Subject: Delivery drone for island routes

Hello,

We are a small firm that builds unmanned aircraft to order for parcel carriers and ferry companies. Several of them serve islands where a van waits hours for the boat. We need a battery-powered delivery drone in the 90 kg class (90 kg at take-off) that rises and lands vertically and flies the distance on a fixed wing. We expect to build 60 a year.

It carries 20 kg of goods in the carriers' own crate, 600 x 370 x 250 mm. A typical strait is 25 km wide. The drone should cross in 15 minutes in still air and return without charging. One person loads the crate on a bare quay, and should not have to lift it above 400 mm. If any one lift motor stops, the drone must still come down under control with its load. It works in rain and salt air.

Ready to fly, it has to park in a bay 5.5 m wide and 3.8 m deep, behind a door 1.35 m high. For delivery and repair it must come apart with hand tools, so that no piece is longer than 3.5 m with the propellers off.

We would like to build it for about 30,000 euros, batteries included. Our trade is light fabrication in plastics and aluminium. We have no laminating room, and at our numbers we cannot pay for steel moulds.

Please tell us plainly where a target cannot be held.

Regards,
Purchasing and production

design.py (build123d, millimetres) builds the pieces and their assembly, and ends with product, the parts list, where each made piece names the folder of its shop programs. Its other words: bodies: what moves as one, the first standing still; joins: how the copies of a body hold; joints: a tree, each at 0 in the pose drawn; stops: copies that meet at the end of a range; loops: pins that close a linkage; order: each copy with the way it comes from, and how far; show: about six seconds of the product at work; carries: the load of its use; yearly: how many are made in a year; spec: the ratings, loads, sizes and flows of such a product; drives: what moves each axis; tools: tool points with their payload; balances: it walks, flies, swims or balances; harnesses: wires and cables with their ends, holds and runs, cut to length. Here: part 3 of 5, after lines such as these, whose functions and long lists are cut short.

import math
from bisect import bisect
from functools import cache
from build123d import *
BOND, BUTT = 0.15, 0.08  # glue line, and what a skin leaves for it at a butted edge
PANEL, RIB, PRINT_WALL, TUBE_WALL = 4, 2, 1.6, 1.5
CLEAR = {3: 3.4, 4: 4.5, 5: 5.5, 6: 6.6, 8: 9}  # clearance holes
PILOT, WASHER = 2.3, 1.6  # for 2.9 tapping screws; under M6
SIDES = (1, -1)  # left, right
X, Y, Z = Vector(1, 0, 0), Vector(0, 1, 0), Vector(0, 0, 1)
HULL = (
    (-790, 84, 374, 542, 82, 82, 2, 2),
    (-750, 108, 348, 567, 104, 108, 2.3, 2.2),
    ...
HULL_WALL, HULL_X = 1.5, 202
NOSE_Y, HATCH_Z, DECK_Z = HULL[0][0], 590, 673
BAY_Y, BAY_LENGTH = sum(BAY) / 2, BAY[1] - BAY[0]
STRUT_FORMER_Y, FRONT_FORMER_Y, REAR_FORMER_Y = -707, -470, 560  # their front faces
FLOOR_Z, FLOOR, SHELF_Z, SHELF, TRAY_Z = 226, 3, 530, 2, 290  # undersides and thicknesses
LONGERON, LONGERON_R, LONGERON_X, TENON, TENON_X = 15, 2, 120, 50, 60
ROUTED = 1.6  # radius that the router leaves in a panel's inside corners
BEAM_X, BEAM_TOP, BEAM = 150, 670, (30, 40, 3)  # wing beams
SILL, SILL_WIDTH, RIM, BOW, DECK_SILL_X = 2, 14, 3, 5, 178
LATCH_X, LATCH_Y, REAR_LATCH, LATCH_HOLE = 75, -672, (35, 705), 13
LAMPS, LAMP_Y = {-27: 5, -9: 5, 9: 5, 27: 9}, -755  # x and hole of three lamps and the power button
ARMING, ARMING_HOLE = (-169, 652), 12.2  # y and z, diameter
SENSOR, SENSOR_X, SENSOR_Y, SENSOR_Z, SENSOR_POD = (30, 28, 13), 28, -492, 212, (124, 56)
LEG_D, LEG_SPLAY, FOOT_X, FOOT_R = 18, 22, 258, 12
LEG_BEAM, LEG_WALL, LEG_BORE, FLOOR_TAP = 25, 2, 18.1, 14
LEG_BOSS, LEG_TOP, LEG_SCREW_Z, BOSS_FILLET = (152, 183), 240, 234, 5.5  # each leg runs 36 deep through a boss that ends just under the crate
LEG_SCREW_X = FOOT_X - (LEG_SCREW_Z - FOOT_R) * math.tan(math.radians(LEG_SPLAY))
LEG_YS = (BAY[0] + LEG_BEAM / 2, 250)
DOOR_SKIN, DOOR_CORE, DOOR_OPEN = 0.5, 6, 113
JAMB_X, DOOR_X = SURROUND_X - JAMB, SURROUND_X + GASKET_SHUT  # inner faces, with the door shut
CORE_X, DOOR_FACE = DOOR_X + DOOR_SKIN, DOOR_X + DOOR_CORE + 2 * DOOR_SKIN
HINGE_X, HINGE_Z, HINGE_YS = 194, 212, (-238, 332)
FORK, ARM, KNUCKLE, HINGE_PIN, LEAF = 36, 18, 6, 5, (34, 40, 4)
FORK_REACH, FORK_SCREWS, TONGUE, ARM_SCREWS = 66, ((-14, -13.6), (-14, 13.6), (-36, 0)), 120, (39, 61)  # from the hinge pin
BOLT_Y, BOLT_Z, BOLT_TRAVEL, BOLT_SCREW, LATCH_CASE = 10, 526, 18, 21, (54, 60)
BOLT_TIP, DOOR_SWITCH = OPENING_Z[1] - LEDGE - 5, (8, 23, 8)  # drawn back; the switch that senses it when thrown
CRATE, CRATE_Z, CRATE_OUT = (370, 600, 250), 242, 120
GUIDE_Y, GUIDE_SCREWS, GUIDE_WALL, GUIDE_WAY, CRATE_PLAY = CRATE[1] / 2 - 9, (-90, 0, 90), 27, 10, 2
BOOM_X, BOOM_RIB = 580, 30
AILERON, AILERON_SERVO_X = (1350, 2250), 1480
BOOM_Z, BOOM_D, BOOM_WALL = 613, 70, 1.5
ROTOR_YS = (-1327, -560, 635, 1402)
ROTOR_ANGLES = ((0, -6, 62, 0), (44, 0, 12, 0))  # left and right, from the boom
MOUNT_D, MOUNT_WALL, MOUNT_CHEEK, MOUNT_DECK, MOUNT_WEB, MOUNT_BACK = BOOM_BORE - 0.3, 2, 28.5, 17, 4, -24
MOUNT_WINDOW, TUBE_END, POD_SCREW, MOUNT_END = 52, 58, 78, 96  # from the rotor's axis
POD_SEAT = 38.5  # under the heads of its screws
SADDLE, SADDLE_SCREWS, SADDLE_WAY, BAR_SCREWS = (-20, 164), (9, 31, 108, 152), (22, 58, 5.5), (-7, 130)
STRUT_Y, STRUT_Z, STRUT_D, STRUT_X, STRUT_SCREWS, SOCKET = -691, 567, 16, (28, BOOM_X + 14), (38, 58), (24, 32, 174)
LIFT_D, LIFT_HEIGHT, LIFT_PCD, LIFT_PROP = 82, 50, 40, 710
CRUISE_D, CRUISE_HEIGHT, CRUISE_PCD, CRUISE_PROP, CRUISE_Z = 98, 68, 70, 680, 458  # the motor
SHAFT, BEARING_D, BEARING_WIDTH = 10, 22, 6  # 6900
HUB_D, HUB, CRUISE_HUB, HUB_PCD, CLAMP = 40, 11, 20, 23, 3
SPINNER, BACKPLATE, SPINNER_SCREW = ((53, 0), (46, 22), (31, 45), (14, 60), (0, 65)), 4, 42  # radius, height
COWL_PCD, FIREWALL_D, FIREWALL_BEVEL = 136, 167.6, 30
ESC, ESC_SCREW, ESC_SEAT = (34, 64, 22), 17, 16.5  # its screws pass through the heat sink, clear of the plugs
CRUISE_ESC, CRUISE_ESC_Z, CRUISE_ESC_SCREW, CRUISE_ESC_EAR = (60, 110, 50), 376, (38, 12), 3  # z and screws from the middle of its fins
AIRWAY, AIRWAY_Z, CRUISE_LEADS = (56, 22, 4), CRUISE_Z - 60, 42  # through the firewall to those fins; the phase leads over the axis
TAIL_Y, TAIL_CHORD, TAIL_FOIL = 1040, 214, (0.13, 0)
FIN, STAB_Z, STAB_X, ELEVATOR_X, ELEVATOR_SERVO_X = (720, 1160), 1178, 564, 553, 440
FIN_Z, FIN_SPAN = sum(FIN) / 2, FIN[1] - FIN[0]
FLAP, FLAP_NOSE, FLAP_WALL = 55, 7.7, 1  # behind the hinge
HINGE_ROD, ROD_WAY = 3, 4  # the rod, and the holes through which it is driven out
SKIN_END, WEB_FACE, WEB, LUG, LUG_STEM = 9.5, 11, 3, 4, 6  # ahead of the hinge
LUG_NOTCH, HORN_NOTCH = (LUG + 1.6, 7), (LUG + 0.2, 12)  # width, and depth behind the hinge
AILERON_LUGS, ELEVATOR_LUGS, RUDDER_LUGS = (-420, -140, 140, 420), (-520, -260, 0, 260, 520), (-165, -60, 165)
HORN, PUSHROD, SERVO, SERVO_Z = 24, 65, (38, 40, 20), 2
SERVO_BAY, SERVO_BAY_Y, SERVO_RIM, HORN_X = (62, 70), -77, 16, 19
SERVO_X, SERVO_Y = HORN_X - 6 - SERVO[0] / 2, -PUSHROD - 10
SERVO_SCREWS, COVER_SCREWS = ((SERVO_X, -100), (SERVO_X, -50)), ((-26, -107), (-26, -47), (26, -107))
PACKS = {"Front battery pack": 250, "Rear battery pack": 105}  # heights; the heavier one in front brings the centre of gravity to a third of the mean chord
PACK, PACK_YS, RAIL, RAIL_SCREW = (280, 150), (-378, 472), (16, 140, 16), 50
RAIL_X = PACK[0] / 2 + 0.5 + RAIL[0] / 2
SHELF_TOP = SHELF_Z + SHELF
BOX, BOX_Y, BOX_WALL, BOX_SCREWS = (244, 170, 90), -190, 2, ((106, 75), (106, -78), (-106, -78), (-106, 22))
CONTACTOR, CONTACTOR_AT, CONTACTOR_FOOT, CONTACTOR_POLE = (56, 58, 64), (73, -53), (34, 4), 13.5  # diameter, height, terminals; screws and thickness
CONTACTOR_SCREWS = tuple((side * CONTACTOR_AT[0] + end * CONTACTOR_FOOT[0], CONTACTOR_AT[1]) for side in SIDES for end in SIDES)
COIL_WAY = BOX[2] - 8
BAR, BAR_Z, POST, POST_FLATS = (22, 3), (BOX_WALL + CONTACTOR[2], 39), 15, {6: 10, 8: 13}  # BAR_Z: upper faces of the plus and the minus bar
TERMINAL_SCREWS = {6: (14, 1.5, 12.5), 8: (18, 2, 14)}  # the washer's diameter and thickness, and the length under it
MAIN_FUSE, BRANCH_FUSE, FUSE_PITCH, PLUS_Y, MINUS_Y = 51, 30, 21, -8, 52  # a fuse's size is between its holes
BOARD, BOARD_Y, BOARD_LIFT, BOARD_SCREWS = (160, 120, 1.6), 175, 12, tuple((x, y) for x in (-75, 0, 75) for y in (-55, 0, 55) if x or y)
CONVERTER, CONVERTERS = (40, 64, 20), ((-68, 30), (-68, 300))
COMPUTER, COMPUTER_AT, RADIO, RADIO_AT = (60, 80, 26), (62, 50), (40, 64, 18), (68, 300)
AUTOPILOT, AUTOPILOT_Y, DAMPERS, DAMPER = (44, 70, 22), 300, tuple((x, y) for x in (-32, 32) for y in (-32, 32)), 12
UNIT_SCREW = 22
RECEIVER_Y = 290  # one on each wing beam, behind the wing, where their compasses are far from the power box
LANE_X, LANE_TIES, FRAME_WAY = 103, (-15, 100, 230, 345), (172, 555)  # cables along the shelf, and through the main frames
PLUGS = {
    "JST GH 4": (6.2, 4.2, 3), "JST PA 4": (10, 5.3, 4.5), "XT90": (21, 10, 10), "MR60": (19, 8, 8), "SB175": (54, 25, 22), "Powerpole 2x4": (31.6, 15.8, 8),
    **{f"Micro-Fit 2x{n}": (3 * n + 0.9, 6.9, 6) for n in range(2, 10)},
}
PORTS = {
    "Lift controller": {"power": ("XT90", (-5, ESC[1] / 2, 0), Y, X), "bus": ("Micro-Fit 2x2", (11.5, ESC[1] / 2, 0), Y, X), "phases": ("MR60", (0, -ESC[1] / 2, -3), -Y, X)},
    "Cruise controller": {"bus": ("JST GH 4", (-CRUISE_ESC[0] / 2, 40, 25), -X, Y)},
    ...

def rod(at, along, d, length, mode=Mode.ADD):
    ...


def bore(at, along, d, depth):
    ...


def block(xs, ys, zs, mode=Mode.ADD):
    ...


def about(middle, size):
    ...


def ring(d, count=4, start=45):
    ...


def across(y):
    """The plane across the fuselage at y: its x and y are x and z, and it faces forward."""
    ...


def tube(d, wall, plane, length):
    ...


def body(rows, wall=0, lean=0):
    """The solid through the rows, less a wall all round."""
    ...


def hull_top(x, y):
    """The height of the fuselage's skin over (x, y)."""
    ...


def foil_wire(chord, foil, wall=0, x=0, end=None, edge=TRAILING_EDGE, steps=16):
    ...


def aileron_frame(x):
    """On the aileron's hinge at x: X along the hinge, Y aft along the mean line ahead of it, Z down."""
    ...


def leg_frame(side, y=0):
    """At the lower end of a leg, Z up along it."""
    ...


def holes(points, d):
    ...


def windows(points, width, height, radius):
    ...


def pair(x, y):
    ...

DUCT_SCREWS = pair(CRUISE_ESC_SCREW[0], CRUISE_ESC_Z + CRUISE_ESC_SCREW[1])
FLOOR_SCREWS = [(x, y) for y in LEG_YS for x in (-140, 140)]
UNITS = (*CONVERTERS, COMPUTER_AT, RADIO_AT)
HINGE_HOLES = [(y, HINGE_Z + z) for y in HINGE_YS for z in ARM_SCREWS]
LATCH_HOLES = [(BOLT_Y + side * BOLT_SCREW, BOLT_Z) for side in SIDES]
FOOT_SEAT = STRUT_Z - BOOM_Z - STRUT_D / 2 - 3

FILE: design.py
# ---------------------------------------------------------------- control surfaces

def flap_section():
    with BuildSketch() as outer:
        Circle(FLAP_NOSE)
        Polygon((1, -FLAP_NOSE + 0.07), (FLAP, -0.8), (FLAP, 0.8), (1, FLAP_NOSE - 0.07), align=None)
    with BuildSketch() as cells:
        Circle(FLAP_NOSE - FLAP_WALL)
        Polygon((1, FLAP_WALL - FLAP_NOSE + 0.08), (FLAP - 10, -1), (FLAP - 10, 1), (1, FLAP_NOSE - FLAP_WALL - 0.08), align=None)
        Circle(HINGE_ROD, mode=Mode.SUBTRACT)
        with Locations((1, 0), (FLAP / 3, 0)):
            Rectangle(FLAP_WALL, 20, mode=Mode.SUBTRACT)
    with BuildSketch() as section:
        add(outer.sketch)
        add(cells.sketch, mode=Mode.SUBTRACT)
        Circle(HINGE_ROD / 2 + 0.1, mode=Mode.SUBTRACT)
    return section.sketch


def control_surface(length, lugs, horns):
    """A hollow profile about its hinge rod, notched for the lugs and the horns."""
    with BuildPart() as part:
        with BuildSketch(Plane.YZ):
            add(flap_section())
        extrude(amount=length / 2, both=True)
        with BuildSketch():
            for xs, (width, depth) in ((lugs, LUG_NOTCH), (horns, HORN_NOTCH)):
                with Locations(*[(x, depth) for x in xs]):
                    Rectangle(width, 40, align=(Align.CENTER, Align.MAX))
        extrude(amount=20, both=True, mode=Mode.SUBTRACT)
    return part.part


ELEVATOR_HORNS = [side * ELEVATOR_SERVO_X + HORN_X for side in SIDES]


def aileron_horns(side):
    return [(aileron_frame(side * sum(AILERON) / 2).inverse() * aileron_frame(side * AILERON_SERVO_X) * Pos(HORN_X, 0, 0)).position.X]


def aileron(side):
    return control_surface(AILERON[1] - AILERON[0], AILERON_LUGS, aileron_horns(side))


def make_left_aileron():
    return aileron(1)


def make_right_aileron():
    return aileron(-1)


def make_elevator():
    return control_surface(2 * ELEVATOR_X, ELEVATOR_LUGS, ELEVATOR_HORNS)


def make_rudder():
    return control_surface(FIN_SPAN - 3, RUDDER_LUGS, [HORN_X])


def hinge_rod(length):
    with BuildPart() as part:
        with BuildSketch(Plane.YZ):
            Circle(HINGE_ROD / 2)
        extrude(amount=length / 2 - 2, both=True)
    return part.part


def make_aileron_rod():
    return hinge_rod(AILERON[1] - AILERON[0])


def make_elevator_rod():
    return hinge_rod(2 * ELEVATOR_X)


def make_rudder_rod():
    return hinge_rod(FIN_SPAN)


def make_hinge_lug():
    """Its stem is glued through the web, and ends flush with it.."""
    with BuildPart() as part:
        with BuildSketch(Plane.YZ) as profile:
            Circle(5.5)
            Rectangle(WEB_FACE + WEB - 0.2, LUG_STEM, align=(Align.MAX, Align.CENTER))
            fillet(profile.vertices().group_by(Axis.X)[1], 2 * ROUTED)
            Circle((HINGE_ROD + 0.1) / 2, mode=Mode.SUBTRACT)
        extrude(amount=LUG / 2, both=True)
    return part.part


def make_horn():
    with BuildPart() as part:
        with BuildSketch(Plane.YZ) as profile:
            Polygon((-4, -5), (HORN_NOTCH[1] - 0.1, -5), (HORN_NOTCH[1] - 0.1, 7), (3.5, HORN + 5), (-4, HORN + 5), (-4, HORN - 6), (-1, 9), (-4, 4), align=None)
            fillet(profile.vertices(), 3)
            Circle((HINGE_ROD + 0.1) / 2, mode=Mode.SUBTRACT)
            holes([(0, HORN)], 3)
        extrude(amount=LUG / 2, both=True)
    return part.part


def make_servo_frame():
    """Holds a servo flat, and is bonded to the rear web, which takes the pushrod's reaction."""
    with BuildPart() as part:
        with BuildSketch(Plane.XY.offset(SERVO_Z - 8)):
            with Locations((0, SERVO_BAY_Y)):
                RectangleRounded(*SERVO_BAY, 4)
        extrude(amount=SERVO_RIM - SERVO_Z + 8)
        block(about(0, 50), (SERVO_BAY_Y, -WEB_FACE - WEB - 0.1), (-6, 6))
        block(about(0, 42), (-39, -18), (-6, 6), Mode.SUBTRACT)
        block(about(0, 50), (-37, -20), (-3.8, 3.8), Mode.SUBTRACT)
        block((-27.5, HORN_X + 5), about(SERVO_Y, SERVO[1] + 0.8), (-10, SERVO_RIM), Mode.SUBTRACT)
        block(about(SERVO_X + 6, 38), about(SERVO_Y, SERVO[1] + 20), (SERVO_Z + 3, SERVO_RIM), Mode.SUBTRACT)
        bore((0, SERVO_Y, SERVO_Z), -X, 12, 40)
        block((1 - SERVO_BAY[0] / 2, 0), about(SERVO_Y, 11), (SERVO_Z, SERVO_RIM), Mode.SUBTRACT)  # the plug lifts out with the servo
        for x, y in (*SERVO_SCREWS, *COVER_SCREWS):
            bore((x, y, SERVO_RIM), -Z, PILOT, 30)
    return part.part


def make_servo_cover():
    with BuildPart() as part:
        with BuildSketch(Plane.XY.offset(SERVO_RIM)):
            with Locations((0, SERVO_BAY_Y)):
                RectangleRounded(*SERVO_BAY, 4)
            holes(COVER_SCREWS, CLEAR[3])
            windows([(HORN_X, -PUSHROD)], 6, 28, 2)
        extrude(amount=1)
    return part.part


# ---------------------------------------------------------------- power box and avionics, all of it

# Studs are (x, y, height of the face that the lug or blade lies on, thread). The front pack's contactor is at +x, the rear pack's at -x.
BRANCHES = {side: [side * FUSE_PITCH * k for k in range(1, 5)] for side in SIDES}
CRUISE_BRANCH = 5 * FUSE_PITCH
FUSE_XS = (*BRANCHES[1], *BRANCHES[-1], CRUISE_BRANCH)
PACK_STUDS, POLE_STUDS = ([(side * CONTACTOR_AT[0], CONTACTOR_AT[1] + end * CONTACTOR_POLE, BAR_Z[0], 8) for side in SIDES] for end in (-1, 1))
INLET_STUDS = [(x - side * MAIN_FUSE, *rest) for side, (x, *rest) in zip(SIDES, POLE_STUDS)]
PLUS_STUDS = [*INLET_STUDS, *((x, PLUS_Y, BAR_Z[0], 6) for x in FUSE_XS)]
LOAD_STUDS = {x: (x, PLUS_Y + BRANCH_FUSE, BAR_Z[0], 6) for x in FUSE_XS}
RETURN_STUDS = {x: (x - math.copysign(FUSE_PITCH / 2, x) * (x != CRUISE_BRANCH), MINUS_Y, BAR_Z[1], 6) for x in FUSE_XS}  # a driver passes between the plus wires
MINUS_STUDS = [(0, CONTACTOR_AT[1], BAR_Z[1], 8), (-LANE_X, MINUS_Y, BAR_Z[1], 8), *RETURN_STUDS.values()]
POSTS = [*((x, y, z - BAR[1], thread) for x, y, z, thread in (*PLUS_STUDS, *MINUS_STUDS)), *LOAD_STUDS.values()]
BLADE = 1


def on_blade(stud):
    return (*stud[:2], stud[2] + BLADE, stud[3])


SCREW_SEATS = [*PACK_STUDS, *MINUS_STUDS, *map(on_blade, (*POLE_STUDS, *PLUS_STUDS, *LOAD_STUDS.values()))]
FEEDS = {  # the wire, its diameter, and the stud and way out of its plus and its minus lug
    "front": ("50 mm2", 11.6, (PACK_STUDS[0], -Y), (MINUS_STUDS[0], -Y)),
    "rear": ("25 mm2", 8.9, (PACK_STUDS[1], -X), (MINUS_STUDS[1], Y)),
    **{x: ("AWG10", 5.3, (on_blade(LOAD_STUDS[x]), Y), (RETURN_STUDS[x], Y)) for x in FUSE_XS[:-1]},
    "cruise": ("10 mm2", 6.5, (on_blade(LOAD_STUDS[CRUISE_BRANCH]), X), (RETURN_STUDS[CRUISE_BRANCH], X)),
}


def make_power_box():
    """Every joint is clamped on a brass post; the box only keeps the posts from turning."""
    with BuildPart() as part:
        with BuildSketch():
            RectangleRounded(*BOX[:2], 8)
        extrude(amount=BOX[2])
        offset(amount=-BOX_WALL, openings=part.faces().sort_by(Axis.Z)[-1])
        for _, d, *lugs in FEEDS.values():  # each wire is threaded through before its lug is crimped on, and sealed in with silicone
            for (x, y, z, _), out in lugs:
                bore((x, y, z + d / 2), out, round(d) + 3, BOX[1] / 2)
        bore((0, CONTACTOR_AT[1], COIL_WAY), X, 8, BOX[0])
        for side in SIDES:
            for y in (PLUS_Y, PLUS_Y + BRANCH_FUSE):
                block((side * FUSE_PITCH, side * (BOX[0] / 2 - 1)), about(y, PRINT_WALL), (0, BAR_Z[1]))
        for x, y, z, thread in POSTS:
            rod((x, y, 0), Z, POST_FLATS[thread] + 7, z - 4.5)
        for x, y, z, thread in POSTS:
            bore((x, y, 0), Z, POST_FLATS[thread] + 3, z - POST - 3)
            with BuildSketch(Plane((x, y, z - POST))):
                RegularPolygon(POST_FLATS[thread] / 2 + BOND, 6, major_radius=False)
            extrude(amount=POST, mode=Mode.SUBTRACT)
        for x, y in BOX_SCREWS:
            rod((x, y, 0), Z, 8, BOX[2])
            bore((x, y, 0), Z, PILOT, 12)
            bore((x, y, BOX[2]), -Z, PILOT, 12)
        for x, y in CONTACTOR_SCREWS:
            bore((x, y, 0), Z, CLEAR[4], BOX_WALL)
    return part.part


def make_power_box_lid():
    """Overhangs the box as a drip edge."""
    with BuildPart() as part:
        with BuildSketch(Plane.XY.offset(BOX[2])):
            RectangleRounded(BOX[0] + 6, BOX[1] + 6, 11)
            holes(BOX_SCREWS, CLEAR[3])
        extrude(amount=1.5)
    return part.part


def bus_bar(studs, y, arms):
    """A strip along x at y, with an arm forward to each of these studs."""
    xs = [stud[0] for stud in studs]
    with BuildPart() as part:
        with BuildSketch(Plane.XY.offset(studs[0][2])):
            with Locations(((min(xs) + max(xs)) / 2, y)):
                RectangleRounded(max(xs) - min(xs) + BAR[0] - 2, BAR[0], 3)
            for x, end, *_ in arms:
                with Locations((x, (y + end) / 2)):
                    RectangleRounded(BAR[0] - 2, y - end + BAR[0] - 2, 3)
            for *at, _, thread in studs:
                holes([tuple(at)], CLEAR[thread])
        extrude(amount=-BAR[1])
    return part.part


def make_plus_bar():
    return bus_bar(PLUS_STUDS, PLUS_Y - 4, INLET_STUDS)


def make_minus_bar():
    return bus_bar(MINUS_STUDS, MINUS_Y, MINUS_STUDS[:1])


def make_supply_board():
    with BuildPart() as part:
        with BuildSketch():
            Rectangle(*BOARD[:2])
            holes(BOARD_SCREWS, 3.2)
        extrude(amount=BOARD[2])
    return part.part


def make_avionics_tray():
    with BuildPart() as part:
        with BuildSketch():
            RectangleRounded(78, 78, 6)
            holes([*DAMPERS, (0, UNIT_SCREW), (0, -UNIT_SCREW)], CLEAR[3])
        extrude(amount=SHELF)
    return part.part


# ---------------------------------------------------------------- bought units

def sockets(piece):
    for kind, at, out, row in PORTS.get(piece, {}).values():
        width, height, depth = (size + 0.4 for size in PLUGS[kind])
        for start, end in ((-width / 2, -0.5), (0.5, width / 2)) if kind in ("XT90", "SB175") else [about(0, width)]:
            add(Plane(at, row, out) * Pos(start, -height / 2, -depth) * Solid.make_box(end - start, height, depth), mode=Mode.SUBTRACT)
        for k in (-1, 0, 1) * (kind == "MR60"):
            rod(Vector(at) + row * 6 * k, -out, 3.5, depth)


def bearing_heights(height):
    return 3, height - 10 - BEARING_WIDTH

def motor_stator(d, height, pcd, thread):
    """An outrunner's base, bearing tower and 18 wound teeth."""
    with BuildPart() as part:
        with BuildSketch():
            Circle(d / 2 - 3)
            holes(ring(d - 4, 12, 15), 9)
            holes(ring(pcd), thread)
        extrude(amount=8)
        rod((0, 0, 0), Z, 30, height - 10)
        with BuildSketch(Plane.XY.offset(13)):
            Circle(d / 2 - 21)
            with PolarLocations(d / 2 - 14, 18):
                Rectangle(16, 5.5)
        extrude(amount=height - 24)
        bore((0, 0, 0), Z, BEARING_D - 4, height)
        bore((0, 0, 0), Z, BEARING_D, bearing_heights(height)[0] + BEARING_WIDTH)
        bore((0, 0, bearing_heights(height)[1]), Z, BEARING_D, BEARING_WIDTH)
    return part.part


def motor_bell(d, height):
    """Its bell with 20 magnets, the shaft and the thrust collar."""
    with BuildPart() as part:
        with BuildSketch(Plane.XY.offset(10)):
            Circle(d / 2)
        extrude(amount=height - 14)
        chamfer(part.edges().sort_by(Axis.Z)[-1], 2)
        bore((0, 0, 0), Z, d - 5, height - 8)
        with BuildSketch(Plane.XY.offset(13)):
            with PolarLocations(d / 2 - 3.6, 20):
                Rectangle(3, d / 10)
        extrude(amount=height - 24)
        rod((0, 0, height - 9), Z, HUB_D, 9)
        rod((0, 0, 0.5), Z, SHAFT - 0.06, height + 6)
        rod((0, 0, 0.5), Z, SHAFT + 3, 2.4)
        rod((0, 0, height - 9.9), Z, SHAFT + 3, 1)
        for x, y in ring(d / 2 + 17, 8, 0):
            bore((x, y, height), -Z, 12, 9)
        for x, y in ring(HUB_PCD):
            bore((x, y, height), -Z, 4, 9)
    return part.part


def motor_bearing():
    with BuildPart() as part:
        add(tube(BEARING_D, (BEARING_D - SHAFT) / 2, Plane.XY, BEARING_WIDTH))
        for z in (0, BEARING_WIDTH - 0.5):
            add(tube(18.5, 2.3, Plane.XY.offset(z), 0.5), mode=Mode.SUBTRACT)
    return part.part


def propeller(d, rows, hub, hand):
    """Two blades along Y that pull toward +Z; hand 1 turns anticlockwise seen from there."""
    sections = [Rot(0, 0, -90 * hand) * Pos(-hand * share * d / 2, 0, 0) * Rot(-pitch, 0, 0) * Pos(0, -0.42 * chord, 0) * foil_wire(chord, (thick, 0.03 * (share > 0.15)), edge=0.8, steps=6) for share, chord, pitch, thick in rows]
    with BuildPart() as part:
        Cylinder(HUB_D / 2, hub)
        with PolarLocations(0, 2):
            add(Solid.make_loft(sections))
        Hole(SHAFT / 2 + 0.05)
        with Locations(*ring(HUB_PCD)):
            Hole(2.1)
    return part.part


def make_lift_controller():
    top = MOUNT_DECK - MOUNT_WEB
    with BuildPart() as part:
        block(about(0, ESC[0]), about(0, ESC[1]), (top - ESC[2], top))
        for x in (-13, -7, 7, 13):
            block(about(x, 3.5), about(0, ESC[1] - 20), (top - ESC[2], top - ESC[2] + 6), Mode.SUBTRACT)
        for side in SIDES:
            bore((0, side * ESC_SCREW, top), -Z, CLEAR[3], ESC[2])
            bore((0, side * ESC_SCREW, top - ESC_SEAT), -Z, 6.5, ESC[2])
        sockets("Lift controller")
    return part.part


def make_cruise_controller():
    """Its fins stand in a tunnel along y, under the potted board."""
    width, length, height = CRUISE_ESC
    zs = (-AIRWAY[1] / 2 - 2, height - AIRWAY[1] / 2 - 2)
    with BuildPart() as part:
        block(about(0, width), (0, length), zs)
        block(about(0, 2 * CRUISE_ESC_SCREW[0] + 12), (0, CRUISE_ESC_EAR), zs)
        with BuildSketch(across(length)):
            with GridLocations(5, 1, 11, 1):
                Rectangle(3.6, AIRWAY[1])
            with Locations(*pair(*CRUISE_ESC_SCREW)):
                Circle(CLEAR[4] / 2)
        extrude(amount=length, mode=Mode.SUBTRACT)
        sockets("Cruise controller")
    return part.part


def unit(piece, size, screws=(), thread=3, fins=0):
    """A case standing on z = 0, with tapped holes from below and cooling fins on top."""
    with BuildPart() as part:
        with BuildSketch():
            RectangleRounded(*size[:2], 3)
        extrude(amount=size[2])
        for x, y in screws:
            bore((x, y, 0), Z, thread, 8)
        if fins:
            with BuildSketch(Plane.XY.offset(size[2])):
                with GridLocations(size[0] / (fins + 1), 1, fins, 1):
                    Rectangle(3, size[1] - 26)
            extrude(amount=-4, mode=Mode.SUBTRACT)
        sockets(piece)
    return part.part


def make_servo_case():
    with BuildPart() as part:
        block(about(SERVO_X, SERVO[0]), about(SERVO_Y, SERVO[1]), about(SERVO_Z, SERVO[2]))
        fillet(part.edges().filter_by(Axis.X), 2)
        block(about(SERVO_X, 10), about(SERVO_Y, SERVO[1] + 18), (SERVO_Z + 3, SERVO_Z + 5))
        for x, y in SERVO_SCREWS:
            bore((x, y, 0), Z, 3.2, 10)
        bore((HORN_X - 6, -PUSHROD, SERVO_Z), -X, 6.06, 10)
        sockets("Servo case")
    return part.part


def make_servo_arm():
    with BuildPart() as part:
        with BuildSketch(Plane.YZ):
            Circle(5.5)
            with Locations((0, HORN / 2)):
                SlotCenterToCenter(HORN, 7, rotation=90)
            holes([(0, HORN)], 3)
        extrude(amount=LUG / 2, both=True)
        rod((0, 0, 0), -X, 6, 15.9)
    return part.part


def make_pushrod():
    length = math.hypot(PUSHROD, SERVO_Z)
    with BuildPart() as part:
        rod((2.5, 0, 0), Y, 3, length)
        for y, way in ((0, Y), (length, -Y)):
            rod((0, y, 0), X, 7, 5)
            rod((2.5, y, 0), way, 4.6, 16)
            bore((0, y, 0), X, 4.06, 5)
    return part.part


def make_pushrod_screw():
    with BuildPart() as part:
        rod((0, 0, 0), Z, 5.5, 2)
        rod((0, 0, 0), -Z, 4, 5.2)
        rod((0, 0, 0), -Z, 3, 9)
    return part.part


def battery_pack(piece):
    with BuildPart() as part:
        add(unit(piece, (*PACK, PACKS[piece])))
        fillet(part.faces().sort_by(Axis.Z)[-1].outer_wire().edges(), 2)
        block(about(0, 2 * RAIL_X + RAIL[0]), about(0, 60), (RAIL[2], RAIL[2] + 5))
        for side in SIDES:
            bore((side * RAIL_X, 0, 0), Z, CLEAR[6], 30)
        with BuildSketch(Plane.YZ):  # handle
            with Locations((0, PACKS[piece])):
                RectangleRounded(120, 70, 14)
                RectangleRounded(100, 50, 6, mode=Mode.SUBTRACT)
        extrude(amount=9, both=True)
    return part.part


def make_crate():
    width, length, height = CRATE
    with BuildPart() as part:
        with BuildSketch():
            RectangleRounded(width, length, 10)
        extrude(amount=height)
        offset(amount=-4, openings=part.faces().sort_by(Axis.Z)[-1])
        for plane, span, panels, slant in ((Plane.YZ, length, 2, -40), (Plane.XZ, width, 1, 0)):
            with BuildSketch(mode=Mode.PRIVATE) as lattice:
                with GridLocations(26, 1, 21, 1):
                    Rectangle(17 if slant == 0 else 13, 2 * height, rotation=slant)
                Rectangle(span / panels - 40, height - 50, mode=Mode.INTERSECT)
            with BuildSketch(plane):
                with Locations(*[((k - (panels - 1) / 2) * (span / panels - 12), height / 2) for k in range(panels)]):
                    add(lattice.sketch_local)
            extrude(amount=length, both=True, mode=Mode.SUBTRACT)
    return part.part


def make_parcel():
    with BuildPart() as part:
        for wall, mode in ((0, Mode.ADD), (3, Mode.SUBTRACT)):
            block(about(0, CRATE[0] - 20 - 2 * wall), about(0, CRATE[1] - 20 - 2 * wall), (wall, CRATE[2] - 50 - wall), mode)
        with BuildSketch(Plane.XZ):  # hand holes
            with Locations((0, CRATE[2] - 100)):
                SlotOverall(90, 28)
        extrude(amount=CRATE[1], both=True, mode=Mode.SUBTRACT)
    return part.part


BOLT_X = about(JAMB_X - 2.6, 5)


def make_latch_case():
    zs = about(BOLT_Z, LATCH_CASE[1])
    with BuildPart() as part:
        block((DOOR_X - 6, DOOR_X), about(BOLT_Y, LATCH_CASE[0]), zs)
        block((DOOR_X - 16, DOOR_X), about(BOLT_Y, 24), zs)
        fillet(part.edges().filter_by(Axis.X).group_by(SortBy.LENGTH)[0], 5)
        block((BOLT_X[0] - 0.1, BOLT_X[1] + 0.1), about(BOLT_Y, 12.2), zs, Mode.SUBTRACT)
        block((BOLT_X[1], DOOR_X), about(BOLT_Y, 10.4), about(BOLT_Z, BOLT_TRAVEL + 10), Mode.SUBTRACT)
        for y, z in LATCH_HOLES:
            bore((DOOR_X, y, z), -X, 4, 6)
    return part.part


def make_latch_bolt():
    """Drawn back; its knob stands outside the door, and is pressed in to unlock it. Its bevel draws the door onto the gasket, and it ends 13 behind the jamb."""
    with BuildPart() as part:
        block(BOLT_X, about(BOLT_Y, 12), (BOLT_Z - LATCH_CASE[1] / 2, BOLT_TIP))
        chamfer(part.edges().filter_by(Axis.Y).group_by(Axis.Z)[-1].sort_by(Axis.X)[-1], 2.5, 8, reference=part.faces().sort_by(Axis.Z)[-1])
        rod((BOLT_X[1], BOLT_Y, BOLT_Z - BOLT_TRAVEL / 2), X, 10, 16)
        rod((DOOR_FACE + 0.5, BOLT_Y, BOLT_Z - BOLT_TRAVEL / 2), X, 10.6, 10)
    return part.part


def make_hatch_latch():
    with BuildPart() as part:
        rod((0, 0, 0), -Z, 4, 9)
        rod((0, 0, 0), Z, 10, 28)
        rod((0, 0, 28), Z, 19, 11)
        fillet(part.edges().sort_by(Axis.Z)[-1], 3)
        for x, y in ring(22, 6):
            bore((x, y, 28), Z, 5, 12)
    return part.part


def make_foot():
    with BuildPart() as part:
        Sphere(FOOT_R)
        rod((0, 0, 0), Z, 2 * FOOT_R - 2, 20)
        bore((0, 0, 0), Z, LEG_D + 0.1, 20)
    return part.part


LAMP_Z = round(hull_top(min(LAMPS) - 8, LAMP_Y - 6)) - 12


def make_status_lamp():
    with BuildPart() as part:
        block(about(0, 70), about(LAMP_Y, 12), (LAMP_Z, LAMP_Z + 30))
        add(body(HULL, HULL_WALL + BOND), mode=Mode.INTERSECT)
        for x, d in LAMPS.items():
            rod((x, LAMP_Y, LAMP_Z), Z, d - 0.2, round(hull_top(x, LAMP_Y + d / 2)) + 1 - LAMP_Z)
    return part.part


def make_arming_socket():
    with BuildPart() as part:
        rod((0, 0, 0), Z, 16, 4)
        rod((0, 0, 0), -Z, 12, 14)
    return part.part


def make_receiver():
    with BuildPart() as part:
        Cylinder(20, 13, align=(Align.CENTER, Align.CENTER, Align.MIN))
        fillet(part.edges().sort_by(Axis.Z)[-1], 5)
    return part.part


def belly_sensor(piece, lenses):
    with BuildPart() as part:
        add(unit(piece, SENSOR))
        for x, d in lenses:
            rod((x, 0, 0), -Z, d, 2)
    return part.part


def make_pitot():
    """A mast under the wing; the airspeed sensor sits in its foot."""
    with BuildPart() as part:
        with BuildSketch():
            SlotOverall(30, 14, rotation=90)
        extrude(amount=-3)
        with BuildSketch():
            SlotOverall(20, 8, rotation=90)
        extrude(amount=-44)
        rod((0, 0, -39), -Y, 6, 150)
        rod((0, 0, 0), Z, 8, 3)
    return part.part


# ---------------------------------------------------------------- standard parts

def cap_screw(d, length):
    with BuildPart() as part:
        rod((0, 0, 0), Z, {3: 5.5, 4: 7, 5: 8.5, 6: 10, 8: 13}[d], d)
        rod((0, 0, 0), -Z, d, length)
        with BuildSketch(Plane.XY.offset(d)):
            RegularPolygon(0.45 * d, 6)
        extrude(amount=-d / 2, mode=Mode.SUBTRACT)
    return part.part


def button_screw(d, length):
    head = {3: 5.7, 4: 7.6, 5: 9.5, 6: 10.5}[d]
    with BuildPart() as part:
        rod((0, 0, 0), Z, head, 0.55 * d)
        chamfer(part.edges().sort_by(Axis.Z)[-1], 0.38 * d)
        rod((0, 0, 0), -Z, d, length)
        with BuildSketch(Plane.XY.offset(0.55 * d)):
            RegularPolygon(0.36 * d, 6)
        extrude(amount=-d / 3, mode=Mode.SUBTRACT)
    return part.part


def countersunk_screw(d, length):
    with BuildPart() as part:
        Cone(d / 2, 1.12 * d, 0.62 * d, align=(Align.CENTER, Align.CENTER, Align.MAX))
        rod((0, 0, 0), -Z, d, length)
        with BuildSketch():
            RegularPolygon(0.36 * d, 6)
        extrude(amount=-d / 3, mode=Mode.SUBTRACT)
    return part.part


def make_tapping_screw():
    with BuildPart() as part:
        rod((0, 0, 0), Z, 5.5, 2.4)
        chamfer(part.edges().sort_by(Axis.Z)[-1], 1)
        rod((0, 0, 0), -Z, 2.9, 7.2)
        with Locations((0, 0, -7.2)):
            Cone(0.3, 1.45, 2.3, align=(Align.CENTER, Align.CENTER, Align.MAX))
    return part.part


def hexagon(d, flats, height, collar=0):
    """A spacer, or with a collar a nylon-insert nut."""
    with BuildPart() as part:
        with BuildSketch():
            RegularPolygon(flats / 2, 6, major_radius=False)
        extrude(amount=height)
        rod((0, 0, 0), Z, flats - 0.7, height + collar)
        Hole(d / 2)
    return part.part


def sleeve(hole, *steps):
    """Diameters (d, from z, to z) about one hole: inserts, dowels, dampers, magnets."""
    with BuildPart() as part:
        for d, low, high in steps:
            rod((0, 0, low), Z, d, high - low)
        if hole:
            Hole(hole / 2)
    return part.part


def terminal_screw(d):
    """With a captive conical spring washer, on whose underside it stands."""
    washer, thickness, length = TERMINAL_SCREWS[d]
    with BuildPart() as part:
        rod((0, 0, 0), Z, washer, thickness)
        with Locations((0, 0, thickness)):
            add(cap_screw(d, length + thickness))
    return part.part


def make_contactor():
    d, height, terminals = CONTACTOR
    with BuildPart() as part:
        with BuildSketch():
            SlotCenterToCenter(2 * CONTACTOR_FOOT[0], 12)
            holes(pair(CONTACTOR_FOOT[0], 0), CLEAR[4])
        extrude(amount=CONTACTOR_FOOT[1])
        rod((0, 0, 0), Z, d, height)
        block(about(0, 30), about(0, 2), (height, terminals + 8))
        for end in SIDES:
            rod((0, end * CONTACTOR_POLE, height), Z, 18, terminals - height)
            bore((0, end * CONTACTOR_POLE, terminals), -Z, 8, 17)
    return part.part


def fuse(pitch, thread, body):
    """A bolt-down fuse along x, with its blade on z = 0."""
    with BuildPart() as part:
        with BuildSketch():
            RectangleRounded(pitch + 2 * thread + 2, 2 * thread + 2, 2)
            holes(pair(pitch / 2, 0), CLEAR[thread])
        extrude(amount=BLADE)
        Box(*body)
    return part.part


def make_main_fuse():
    return fuse(MAIN_FUSE, 8, (28, 19, 11))


def make_branch_fuse():
    return fuse(BRANCH_FUSE, 6, (14, 16, 8))


# ---------------------------------------------------------------- where each copy stands, what holds it, and when it goes in

places, bodies, joins, joints, loops, drives, stops = {}, {"airframe": []}, [], [], [], [], []
HERE = Location()
NAMES = {1: "left", -1: "right"}


def place(piece, *frames, moves=None):
    """Adds copies of a piece, and gives their names."""
    have = places.setdefault(piece, [])
    names = [f"{piece}-{len(have) + k + 1}" for k in range(len(frames) or 1)]
    have += frames or [HERE]
    if moves:
        bodies.setdefault(moves, []).extend(names)
    return names


def one(piece, frame=HERE, moves=None):
    return place(piece, frame, moves=moves)[0]


def xyz(v):
    return [round(c, 5) for c in Vector(v)]


def point(frame, *at):
    return xyz((frame * Pos(*at)).position)


def heading(frame, along=Z):
    return (frame * Pos(along)).position - frame.position


def facing(at, along):
    return Plane(Vector(at), z_dir=along).location


def put(names, way=None, travel=60):
    step = {"put": [names] if isinstance(names, str) else list(names)}
    return step if way is None else {**step, "from": xyz(way), "travel": travel}


def lead_in(names, *moves):
    return {**put(names), "path": [xyz(m) for m in moves]}


def group(name, steps, way, travel):
    return [{"group": name, "steps": steps}, put("@" + name, way, travel)]


def fit(piece, frames, moves=None, travel=30):
    """Screws, nuts and the like, which come in along their own axis."""
    return put(place(piece, *frames, moves=moves), heading(frames[0]), travel)


def bond(names, *others, kind="glue"):
    joins.extend([name, other, kind] for name in ([names] if isinstance(names, str) else names) for other in others)


def hinge(name, frame, axis, on="airframe", **more):
    joints.append({"name": name, "type": "hinge", "on": on, "moves": name, "at": xyz(frame.position), "axis": xyz(heading(frame, axis)), **more})


POWER = Pos(0, BOX_Y, SHELF_TOP)
BOARD_AT = Pos(0, BOARD_Y, SHELF_TOP + BOARD_LIFT)
TRAY_AT = Pos(0, AUTOPILOT_Y, SHELF_TOP + DAMPER)


def equipment():
    """The shelf over the bay with all that it carries."""
    def from_below(points):
        return [facing((x, y, SHELF_Z), -Z) for x, y in points]

    box = one("Power box", POWER)
    posts = [fit(f"M{d} terminal post", [POWER * Pos(x, y, z - POST) for x, y, z, thread in POSTS if thread == d]) for d in POST_FLATS]
    bond([name for step in posts for name in step["put"]], box)
    fuses = [one(piece, POWER * Pos(x - side * MAIN_FUSE / 2, y, z)) for piece, side, (x, y, z, _) in zip(("Main fuse", "Rear pack fuse"), SIDES, POLE_STUDS)]
    fuses += [one("Cruise fuse" if x == CRUISE_BRANCH else "Lift fuse", POWER * Pos(x, PLUS_Y + BRANCH_FUSE / 2, BAR_Z[0]) * Rot(0, 0, 90)) for x in FUSE_XS]
    autopilot = [put(one("Avionics tray", TRAY_AT)), put(one("Flight controller", TRAY_AT * Pos(0, 0, SHELF)), Z), fit("M3x8 screw", [TRAY_AT * facing((0, side * UNIT_SCREW, 0), -Z) for side in SIDES])]
    return [
        put(one("Equipment shelf")), put(box, Z), fit("Tapping screw", from_below((x, y + BOX_Y) for x, y in BOX_SCREWS)), *posts,
        put(place("Contactor", *[POWER * Pos(side * CONTACTOR_AT[0], CONTACTOR_AT[1], BOX_WALL) * Rot(0, 0, 90 - 90 * side) for side in SIDES]), Z, 100),
        fit("M4x20 screw", [POWER * Pos(x, y, BOX_WALL + CONTACTOR_FOOT[1]) for x, y in CONTACTOR_SCREWS], travel=110), fit("M4 nut", from_below((x, y + BOX_Y) for x, y in CONTACTOR_SCREWS)),
        put(one("Minus bar", POWER), Z), put(one("Plus bar", POWER), Z), put(fuses, Z),
        *[fit(f"M{d} terminal screw", [POWER * Pos(x, y, z) for x, y, z, thread in SCREW_SEATS if thread == d], travel=70) for d in POST_FLATS],
        put([*place("Converter", *[Pos(x, y, SHELF_TOP) for x, y in CONVERTERS]), one("Vision computer", Pos(*COMPUTER_AT, SHELF_TOP)), one("Radio", Pos(*RADIO_AT, SHELF_TOP))], Z),
        fit("Board spacer", [BOARD_AT * Pos(x, y, -BOARD_LIFT) for x, y in BOARD_SCREWS]), fit("Damper", [TRAY_AT * Pos(x, y, -DAMPER) for x, y in DAMPERS]),
        fit("M3x8 screw", from_below((x, y + side * UNIT_SCREW) for x, y in UNITS for side in SIDES)),
        fit("M3x6 screw", from_below([(x, y + BOARD_Y) for x, y in BOARD_SCREWS] + [(x, y + AUTOPILOT_Y) for x, y in DAMPERS])),
        put(one("Supply board", BOARD_AT), Z), *group("autopilot", autopilot, Z, 60),
        fit("M3x6 screw", [BOARD_AT * Pos(x, y, BOARD[2]) for x, y in BOARD_SCREWS] + [TRAY_AT * Pos(x, y, SHELF) for x, y in DAMPERS]),
    ]


def floor():
    panel, beams = one("Cargo floor"), place("Leg beam", *[Pos(0, y, 0) for y in LEG_YS])
    longerons = place("Longeron", *[Pos(side * LONGERON_X, BAY_Y, FLOOR_Z - LONGERON / 2) for side in SIDES])
    bond(longerons, panel, *beams, "Front frame-1", "Rear frame-1")
    bond([panel, beams[0]], "Left shell-1", "Right shell-1")
    screws = [(x, BAY_Y + side * GUIDE_Y) for side in SIDES for x in GUIDE_SCREWS]
    return [
        put(panel), put(longerons, -Z), put(beams, -Z), fit("M4x12 screw", [Pos(x, y, FLOOR_Z + FLOOR) for x, y in FLOOR_SCREWS]),
        put([one(piece, Pos(0, BAY_Y + side * GUIDE_Y, 0)) for piece, side in (("Front guide", -1), ("Rear guide", 1))], Z), fit("M4x25 countersunk screw", [Pos(x, y, CRATE_Z) for x, y in screws]), fit("M4 nut", [facing((x, y, FLOOR_Z), -Z) for x, y in screws]),
    ]


def pack_tray(y, *frames):
    tray = one("Pack tray", Pos(0, y, TRAY_Z))
    bond(tray, *frames)
    return [put(tray), put(place("Pack rail", *[Pos(side * RAIL_X, y, TRAY_Z + PANEL) for side in SIDES]), Z), fit("M5x16 screw", [facing((side * RAIL_X, y + end * RAIL_SCREW, TRAY_Z), -Z) for side in SIDES for end in SIDES])]


def sill(piece, latch):
    name, nuts = one(piece), fit("Clinch nut", [facing((x, y, HATCH_Z - SILL), -Z) for x, y in pair(*latch)])
    bond(nuts["put"], name, kind="press")
    return [put(name), nuts]


CRUISE_ESC_AT = Pos(0, STRUT_FORMER_Y + PANEL, CRUISE_ESC_Z)


def both_sides(piece, z):
    return place(piece, *[Pos(0, 0, z) * Rot(0, 90 - 90 * side, 0) for side in SIDES])


def fuselage():
    upper = place("Longeron", *[Pos(side * LONGERON_X, BAY_Y, SHELF_Z - LONGERON / 2) for side in SIDES])
    beams = [one(f"{NAMES[side].title()} wing beam", Pos(side * (BEAM_X + BEAM[0] / 2), 0, BEAM_TOP)) for side in SIDES]
    frames = [one("Front frame"), one("Rear frame")]
    receivers = place("Satellite receiver", *[Pos(side * BEAM_X, RECEIVER_Y, BEAM_TOP) * Rot(0, 0, 90 + 90 * side) for side in SIDES])
    deck_sills = both_sides("Deck sill", DECK_Z - SILL / 2)
    skeleton = [
        put(frames[0]), *group("floor", floor(), Y, 60), *group("equipment", [*equipment(), put(upper, -Z)], Y, 60), put(beams, Y), put(frames[1], Y),
        *group("front tray", pack_tray(PACK_YS[0], frames[0], "Front former-1"), -Y, 60), put(one("Front former"), -Y),
        *group("rear tray", pack_tray(PACK_YS[1], frames[1], "Rear former-1"), Y, 60), put(one("Rear former"), Y), put(receivers, Z), put(deck_sills, Z),
    ]
    duct, inserts = one("Cooling duct"), fit("M4 insert", [facing((x, STRUT_FORMER_Y, z), Y) for x, z in DUCT_SCREWS])
    nose = [
        put(duct), inserts, put(one("Strut former"), Y), put(one("Strut plate", Pos(0, STRUT_FORMER_Y, STRUT_Z)), -Y), put(one("Cruise controller", CRUISE_ESC_AT), Y),
        fit("M4x12 screw", [facing((x, STRUT_FORMER_Y + PANEL + CRUISE_ESC_EAR, z), Y) for x, z in DUCT_SCREWS], travel=130),
    ]
    left = [put(one("Left shell")), put(one("Door surround"), -X, 220), put(one("Door jamb"), -X, 220), put(one("Door switch", Pos(JAMB_X, BOLT_Y, BOLT_TIP + BOLT_TRAVEL + 1 + DOOR_SWITCH[0] / 2) * Rot(0, -90, 0)), -X, 220)]
    left += [fit("Arming socket", [facing((HULL_X, *ARMING), X)]), fit("Panel nut", [facing((HULL_X - HULL_WALL - 0.3, *ARMING), -X)], travel=220)]
    sensors = [one(piece, Pos(side * SENSOR_X, SENSOR_Y, SENSOR_Z)) for piece, side in (("Landing camera", 1), ("Rangefinder", -1))]
    pod = [put(one("Sensor pod")), put(sensors, Z), put(one("Camera window", Pos(0, SENSOR_Y, SENSOR_Z - 4)), -Z)]
    bond(upper + beams, *frames)
    bond(upper, "Equipment shelf-1")
    for receiver, beam in zip(receivers, beams):
        bond(receiver, beam)
    bond(["Strut plate-1", duct], "Strut former-1")
    bond(inserts["put"], duct, kind="press")  # knurled, and set with heat
    for name, side in zip(deck_sills, SIDES):
        bond(name, f"{NAMES[side].title()} shell-1")
    bond([*sensors, "Camera window-1"], "Sensor pod-1")
    bond([*frames, *[f"{piece}-1" for piece in ("Front former", "Rear former", "Strut former", "Firewall", "Front sill", "Rear sill", "Tail cone", "Sensor pod", "Status lamp")]], "Left shell-1", "Right shell-1")
    bond(["Right shell-1", "Door surround-1"], "Left shell-1")  # butted seams, here and in wing and tail, are backed with a glued tape
    bond("Door jamb-1", "Door surround-1", "Door gasket-1", "Door switch-1", "Cargo floor-1")
    steps = [
        put(one("Right shell")), *group("skeleton", skeleton, X, 300), *group("nose frame", nose, X, 350), *group("cruise motor", [put(one("Firewall")), *cruise_motor()], X, 300),
        *group("front sill", sill("Front sill", (LATCH_X, LATCH_Y)), X, 420), *group("rear sill", sill("Rear sill", REAR_LATCH), X, 420), *group("left side", left, X, 300),
        lead_in(one("Status lamp"), -Z * 60, Y * 200, Z * 300), put(one("Tail cone"), Y), *group("sensor pod", pod, -Z, 60), put(one("Door gasket"), X),
    ]
    for side in SIDES:
        for y, beam in zip(LEG_YS, ("Leg beam-1", "Leg beam-2")):
            leg, foot = one("Leg", leg_frame(side, y) * Rot(0, 0, 90 - 90 * side)), one("Foot", leg_frame(side, y))
            bond(leg, foot, beam)
            steps += [put(name, -heading(leg_frame(side))) for name in (leg, foot)]
            steps.append(lead_in(one("M4x25 countersunk screw", facing((side * LEG_SCREW_X, y + LEG_BEAM / 2, LEG_SCREW_Z), Y)), Y * (56 if side < 0 else 28), Z * 80, X * 500))
    return steps


DOOR = Pos(HINGE_X, 0, HINGE_Z) * Rot(0, DOOR_OPEN, 0) * Pos(-HINGE_X, 0, -HINGE_Z)


def door():
    pivots = [Pos(HINGE_X, y, HINGE_Z) for y in HINGE_YS]
    panel, core, skin, insert, stop, case = (one(piece, DOOR, "door") for piece in ("Door panel", "Door core", "Door skin", "Latch block", "Crate stop", "Latch case"))
    bolt = one("Latch bolt", DOOR, "door bolt")
    arms, leaves = (place(piece, *[DOOR * at for at in pivots], moves="door") for piece in ("Hinge arm", "Hinge leaf"))
    forks, pins = place("Hinge fork", *pivots), place("Hinge pin", *[at * facing((0, 0.5 - FORK / 2, 0), Y) for at in pivots])
    bond([core, insert, *arms], panel, skin)
    bond(stop, panel)
    for pin, fork in zip(pins, forks):
        bond(pin, fork)  # retaining compound
    inward = heading(DOOR, -X)
    hinge("door", pivots[0], Y, range=[-DOOR_OPEN, 0], after={"crate": -CRATE_OUT}, holds_by="hand")
    joints.append({"name": "door bolt", "type": "slide", "on": "door", "moves": "door bolt", "at": point(DOOR, sum(BOLT_X) / 2, BOLT_Y, BOLT_Z), "axis": xyz(heading(DOOR)), "range": [0, BOLT_TRAVEL], "holds_by": [bolt, case]})
    stops.append({"joint": "door", "at": 0, "between": [arms[0], forks[0]]})
    stops.extend({"joint": "door bolt", "at": at, "between": [bolt, case]} for at in (0, BOLT_TRAVEL))
    steps = [
        put(skin), put(core, inward), put([insert, *arms], inward), put(panel, inward), put([case, bolt], inward), lead_in(stop, inward * 0.5, heading(DOOR) * 150), put(leaves, inward),
        fit("M4x12 screw", [DOOR * facing((DOOR_FACE, y, z), X) for y, z in HINGE_HOLES + LATCH_HOLES], "door"), put(forks, -X), put(pins, Y),
    ]
    return [*group("door", steps, X, 120), fit("M4x12 screw", [Pos(HINGE_X + x, y + v, FLOOR_Z + FLOOR) for y in HINGE_YS for x, v in FORK_SCREWS])]


def motor(kind, name, frame, height, torque, speed):
    """A bought outrunner on frame's z = 0, with its joint and its drive."""
    stator, bell = one(f"{kind} stator", frame), one(f"{kind} bell", frame * Rot(0, 0, PARKED[name]), name)
    hinge(name, frame, Z)
    drives.append({"joint": name, "by": [stator, bell], "rated": torque[0], "peak": torque[1], "speed": 6 * speed, "brake": False})
    return put([stator, bell, *place(f"{kind} bearing", *[frame * Pos(0, 0, z) for z in bearing_heights(height)])], heading(frame))


def rotor_frame(side, k):
    """On the boom's axis at rotor k: Z toward the propeller, Y toward the wing."""
    return Pos(side * BOOM_X, ROTOR_YS[k], BOOM_Z) * (Rot(0, 180, 0), Rot(0, 0, 0), Rot(0, 0, 180), Rot(180, 0, 0))[k]


def rotor_name(side, k):
    return f"{NAMES[side]} rotor {k + 1}"


def upright(k):
    return 1 if k in (1, 2) else -1


def rotor_hand(side, k):
    """Seen from above, 1 is anticlockwise. Opposite rotors turn opposite ways, so that an idle pair leaves yaw balanced."""
    return side * (-1, 1, 1, -1)[k]


CRUISE = Pos(0, NOSE_Y, CRUISE_Z) * Rot(90, 0, 0)
PARKED = {"cruise propeller": 45, **{rotor_name(side, k): angles[k] * upright(k) for side, angles in zip(SIDES, ROTOR_ANGLES) for k in range(4)}}


def cruise_motor():
    return [motor("Cruise", "cruise propeller", CRUISE, CRUISE_HEIGHT, (7, 11), 6000), fit("M6x12 screw", [CRUISE * facing((x, y, -PANEL), -Z) for x, y in ring(CRUISE_PCD)])]


def cruise_propeller():
    name = "cruise propeller"
    hub = CRUISE * Rot(0, 0, PARKED[name]) * Pos(0, 0, CRUISE_HEIGHT + BACKPLATE)
    return [
        put(one("Cowl"), -Y, 100), fit("M3x25 screw", [CRUISE * Pos(x, y, 20) for x, y in ring(COWL_PCD)]),
        put(one("Spinner backplate", hub * Pos(0, 0, -BACKPLATE), name), -Y), put(one("Cruise propeller", hub * Pos(0, 0, CRUISE_HUB / 2), name), -Y), put(one("Clamp plate", hub * Pos(0, 0, CRUISE_HUB), name), -Y),
        fit("M4x35 screw", [hub * Pos(x, y, CRUISE_HUB + CLAMP) for x, y in ring(HUB_PCD)], name, 50),
        put(one("Spinner", hub, name), -Y), fit("M3x8 screw", [hub * Pos(x, y, 5) for x, y in pair(SPINNER_SCREW, 0)], name),
    ]


def lift_unit(side, k):
    frame = rotor_frame(side, k)
    mount = one("Inner mount" if upright(k) > 0 else "End mount", frame)
    return mount, [
        put(mount), motor("Lift", rotor_name(side, k), frame * Pos(0, 0, MOUNT_DECK), LIFT_HEIGHT, (6, 7.2), 5300),
        fit("M4x10 countersunk screw", [frame * facing((x, y, MOUNT_DECK - MOUNT_WEB), -Z) for x, y in ring(LIFT_PCD)], travel=60),
    ]


def lift_controllers(side):
    """Each is plugged in outside its mount's window, and is changed the same way."""
    steps = []
    for frame in (rotor_frame(side, k) for k in range(4)):
        steps += [put(one("Lift controller", frame), -heading(frame)), fit("M3x20 screw", [frame * facing((0, end * ESC_SCREW, MOUNT_DECK - MOUNT_WEB - ESC_SEAT), -Z) for end in SIDES], travel=60)]
    return steps


def boom(side):
    axis = Pos(side * BOOM_X, 0, BOOM_Z)
    tubes = [one(f"{bay} boom tube", axis) for bay in ("Front", "Centre", "Rear")]
    mounts, units = zip(*[lift_unit(side, k) for k in range(4)])
    nut, holder, strut_nut = one("Saddle nut", axis), one("Plug holder", axis), one("Strut nut", axis * Pos(0, STRUT_Y, 0) * Rot(0, 180, 0))
    saddle, pylon, foot = (one(piece, at) for piece, at in (("Boom saddle", axis), ("Pylon", axis), ("Fin foot", axis * Pos(0, TAIL_Y, 0))))
    for k, piece in enumerate(tubes):
        bond(piece, *mounts[k:k + 2])
    bond([nut, saddle, pylon], tubes[1])
    bond(holder, saddle)
    strut_foot = one("Strut foot", axis * Pos(0, STRUT_Y, 0))
    bond([strut_nut, strut_foot], tubes[0])
    bond(foot, tubes[2])
    return [
        put(tubes[1]), put(nut, Y, 600), fit("M4x10 screw", [axis * Pos(0, y, BOOM_D / 2) for y in BAR_SCREWS]), put(saddle, Z), put(holder, Z), put(pylon, Z),
        *group(rotor_name(side, 1), units[1], -Y, 60), *group(rotor_name(side, 2), units[2], Y, 60), put(tubes[0], -Y), put(strut_nut, -Y, 620), put(tubes[2], Y),
        *group(rotor_name(side, 0), units[0], -Y, 60), *group(rotor_name(side, 3), units[3], Y, 60), put(foot, Z, 90), put(strut_foot, -Z), *lift_controllers(side),
    ]


def pods():
    steps = []
    for side in SIDES:
        for k in range(4):
            frame = rotor_frame(side, k)
            for half, piece in zip(SIDES, ("End pod a", "End pod b")):
                inner = upright(k) > 0
                steps.append(put(one("Inner pod", frame * Rot(0, 0, 90 - 90 * half)) if inner else one(piece, frame), heading(frame, X * half), 80))
                steps.append(fit("M4x10 screw", [frame * facing((half * POD_SEAT, end * POD_SCREW, 0), X * half) for end in SIDES[:1 + inner]]))
    return steps


def lift_propellers():
    steps = []
    for side in SIDES:
        for k in range(4):
            name = rotor_name(side, k)
            hub = rotor_frame(side, k) * Rot(0, 0, PARKED[name]) * Pos(0, 0, MOUNT_DECK + LIFT_HEIGHT)
            blades = one("Lift propeller CCW" if rotor_hand(side, k) > 0 else "Lift propeller CW", hub * Pos(0, 0, HUB / 2) * Rot(0, 90 - 90 * upright(k), 0), name)
            steps += [put(blades, heading(hub)), put(one("Clamp plate", hub * Pos(0, 0, HUB), name), heading(hub)), fit("M4x20 screw", [hub * Pos(x, y, HUB + CLAMP) for x, y in ring(HUB_PCD)], name)]
    return steps


def strut(side):
    at, seat = Pos(0, STRUT_Y, STRUT_Z) * Rot(0, 0, 90 - 90 * side), facing((side * BOOM_X, STRUT_Y, BOOM_Z + FOOT_SEAT), -Z)
    name, plug = one("Strut", at), one("Strut plug", at * facing((STRUT_X[1], 0, 0), X))
    bond(plug, name, kind="press")
    return [
        put(one("Strut socket", at), X * side, 170), put(name, X * side, 600), put(plug, X * side),
        lead_in(place("M5x35 screw", *[facing((side * x, STRUT_Y + SOCKET[0] / 2, STRUT_Z), Y) for x in STRUT_SCREWS]), Y * 70, Z * 200),
        fit("M6 washer", [seat]), fit("M6x35 screw", [seat * Pos(0, 0, WASHER)], travel=50),
    ]


SERVOS = {}


def servo_bay(name, frame, web, trim=0):
    """A servo's frame is bonded to the rear web; the servo goes in later, from outside."""
    holder, case = one("Servo frame", frame), one("Servo case", frame)
    shaft = frame * Pos(HORN_X, -PUSHROD, SERVO_Z)
    arm = one("Servo arm", shaft * Rot(trim, 0, 0), f"{name} servo")
    bond(holder, web)
    hinge(f"{name} servo", shaft, X)
    SERVOS[name] = frame, case, arm
    return holder


def surface(name, piece, rod_piece, frame, lugs, web, servos, travel, rod_way, trim=0):
    """A control surface on its lugs and hinge rod."""
    names = place("Hinge lug", *[frame * Pos(x, 0, 0) for x in lugs])
    flap, pin = one(piece, frame * Rot(trim, 0, 0), name), one(rod_piece, frame, name)
    horns = place("Horn", *[SERVOS[servo][0] * Pos(HORN_X, 0, 0) * Rot(trim, 0, 0) for servo in servos], moves=name)
    bond(names, web)
    bond([pin, *horns], flap)  # the rod has only a dab at its end, which breaks when it is driven out
    hinge(name, frame, X, range=[-travel, travel])
    drives.append({"joint": name, "by": list(SERVOS[servos[0]][1:]), "rated": 3 * len(servos), "peak": 5 * len(servos), "speed": 200, "brake": False})  # of the elevator's two servos, one is named for both
    aft = heading(frame, Y)
    return [put(names, aft, 80), *group(name, [put(flap), put(horns, heading(frame * Rot(trim, 0, 0)))], aft, 80), put(pin, heading(frame, X * rod_way), 1200)]

def linkage(servo, name, trim=0):
    """The servo, its cover, and the pushrod from its arm to the horn: a parallelogram."""
    frame = SERVOS[servo][0]
    ends = [frame * Pos((Pos(HORN_X + LUG / 2 + 0.1, y, z) * Rot(trim, 0, 0) * Pos(0, 0, HORN)).position) for y, z in ((-PUSHROD, SERVO_Z), (0, 0))]
    link = one("Pushrod", ends[0] * Rot(-math.degrees(math.atan2(SERVO_Z, PUSHROD)), 0, 0), f"{servo} pushrod")
    hinge(f"{servo} pushrod", ends[0] * Pos(2.5, 0, 0), X, on=f"{servo} servo")
    loops.append({"between": [f"{servo} pushrod", name], "at": point(ends[1], 2.5, 0, 0), "axis": xyz(heading(frame, X))})
    return [
        put(SERVOS[servo][1:], heading(frame)), fit("Tapping screw", [frame * Pos(x, y, SERVO_Z + 5) for x, y in SERVO_SCREWS]),
        put(one("Servo cover", frame), heading(frame)), fit("Tapping screw", [frame * Pos(x, y, SERVO_RIM + 1) for x, y in COVER_SCREWS]), put(link, heading(frame)),
        *[fit("Pushrod screw", [end * facing((5.1, 0, 0), X)], moves) for end, moves in zip(ends, (f"{servo} servo", name))],
    ]
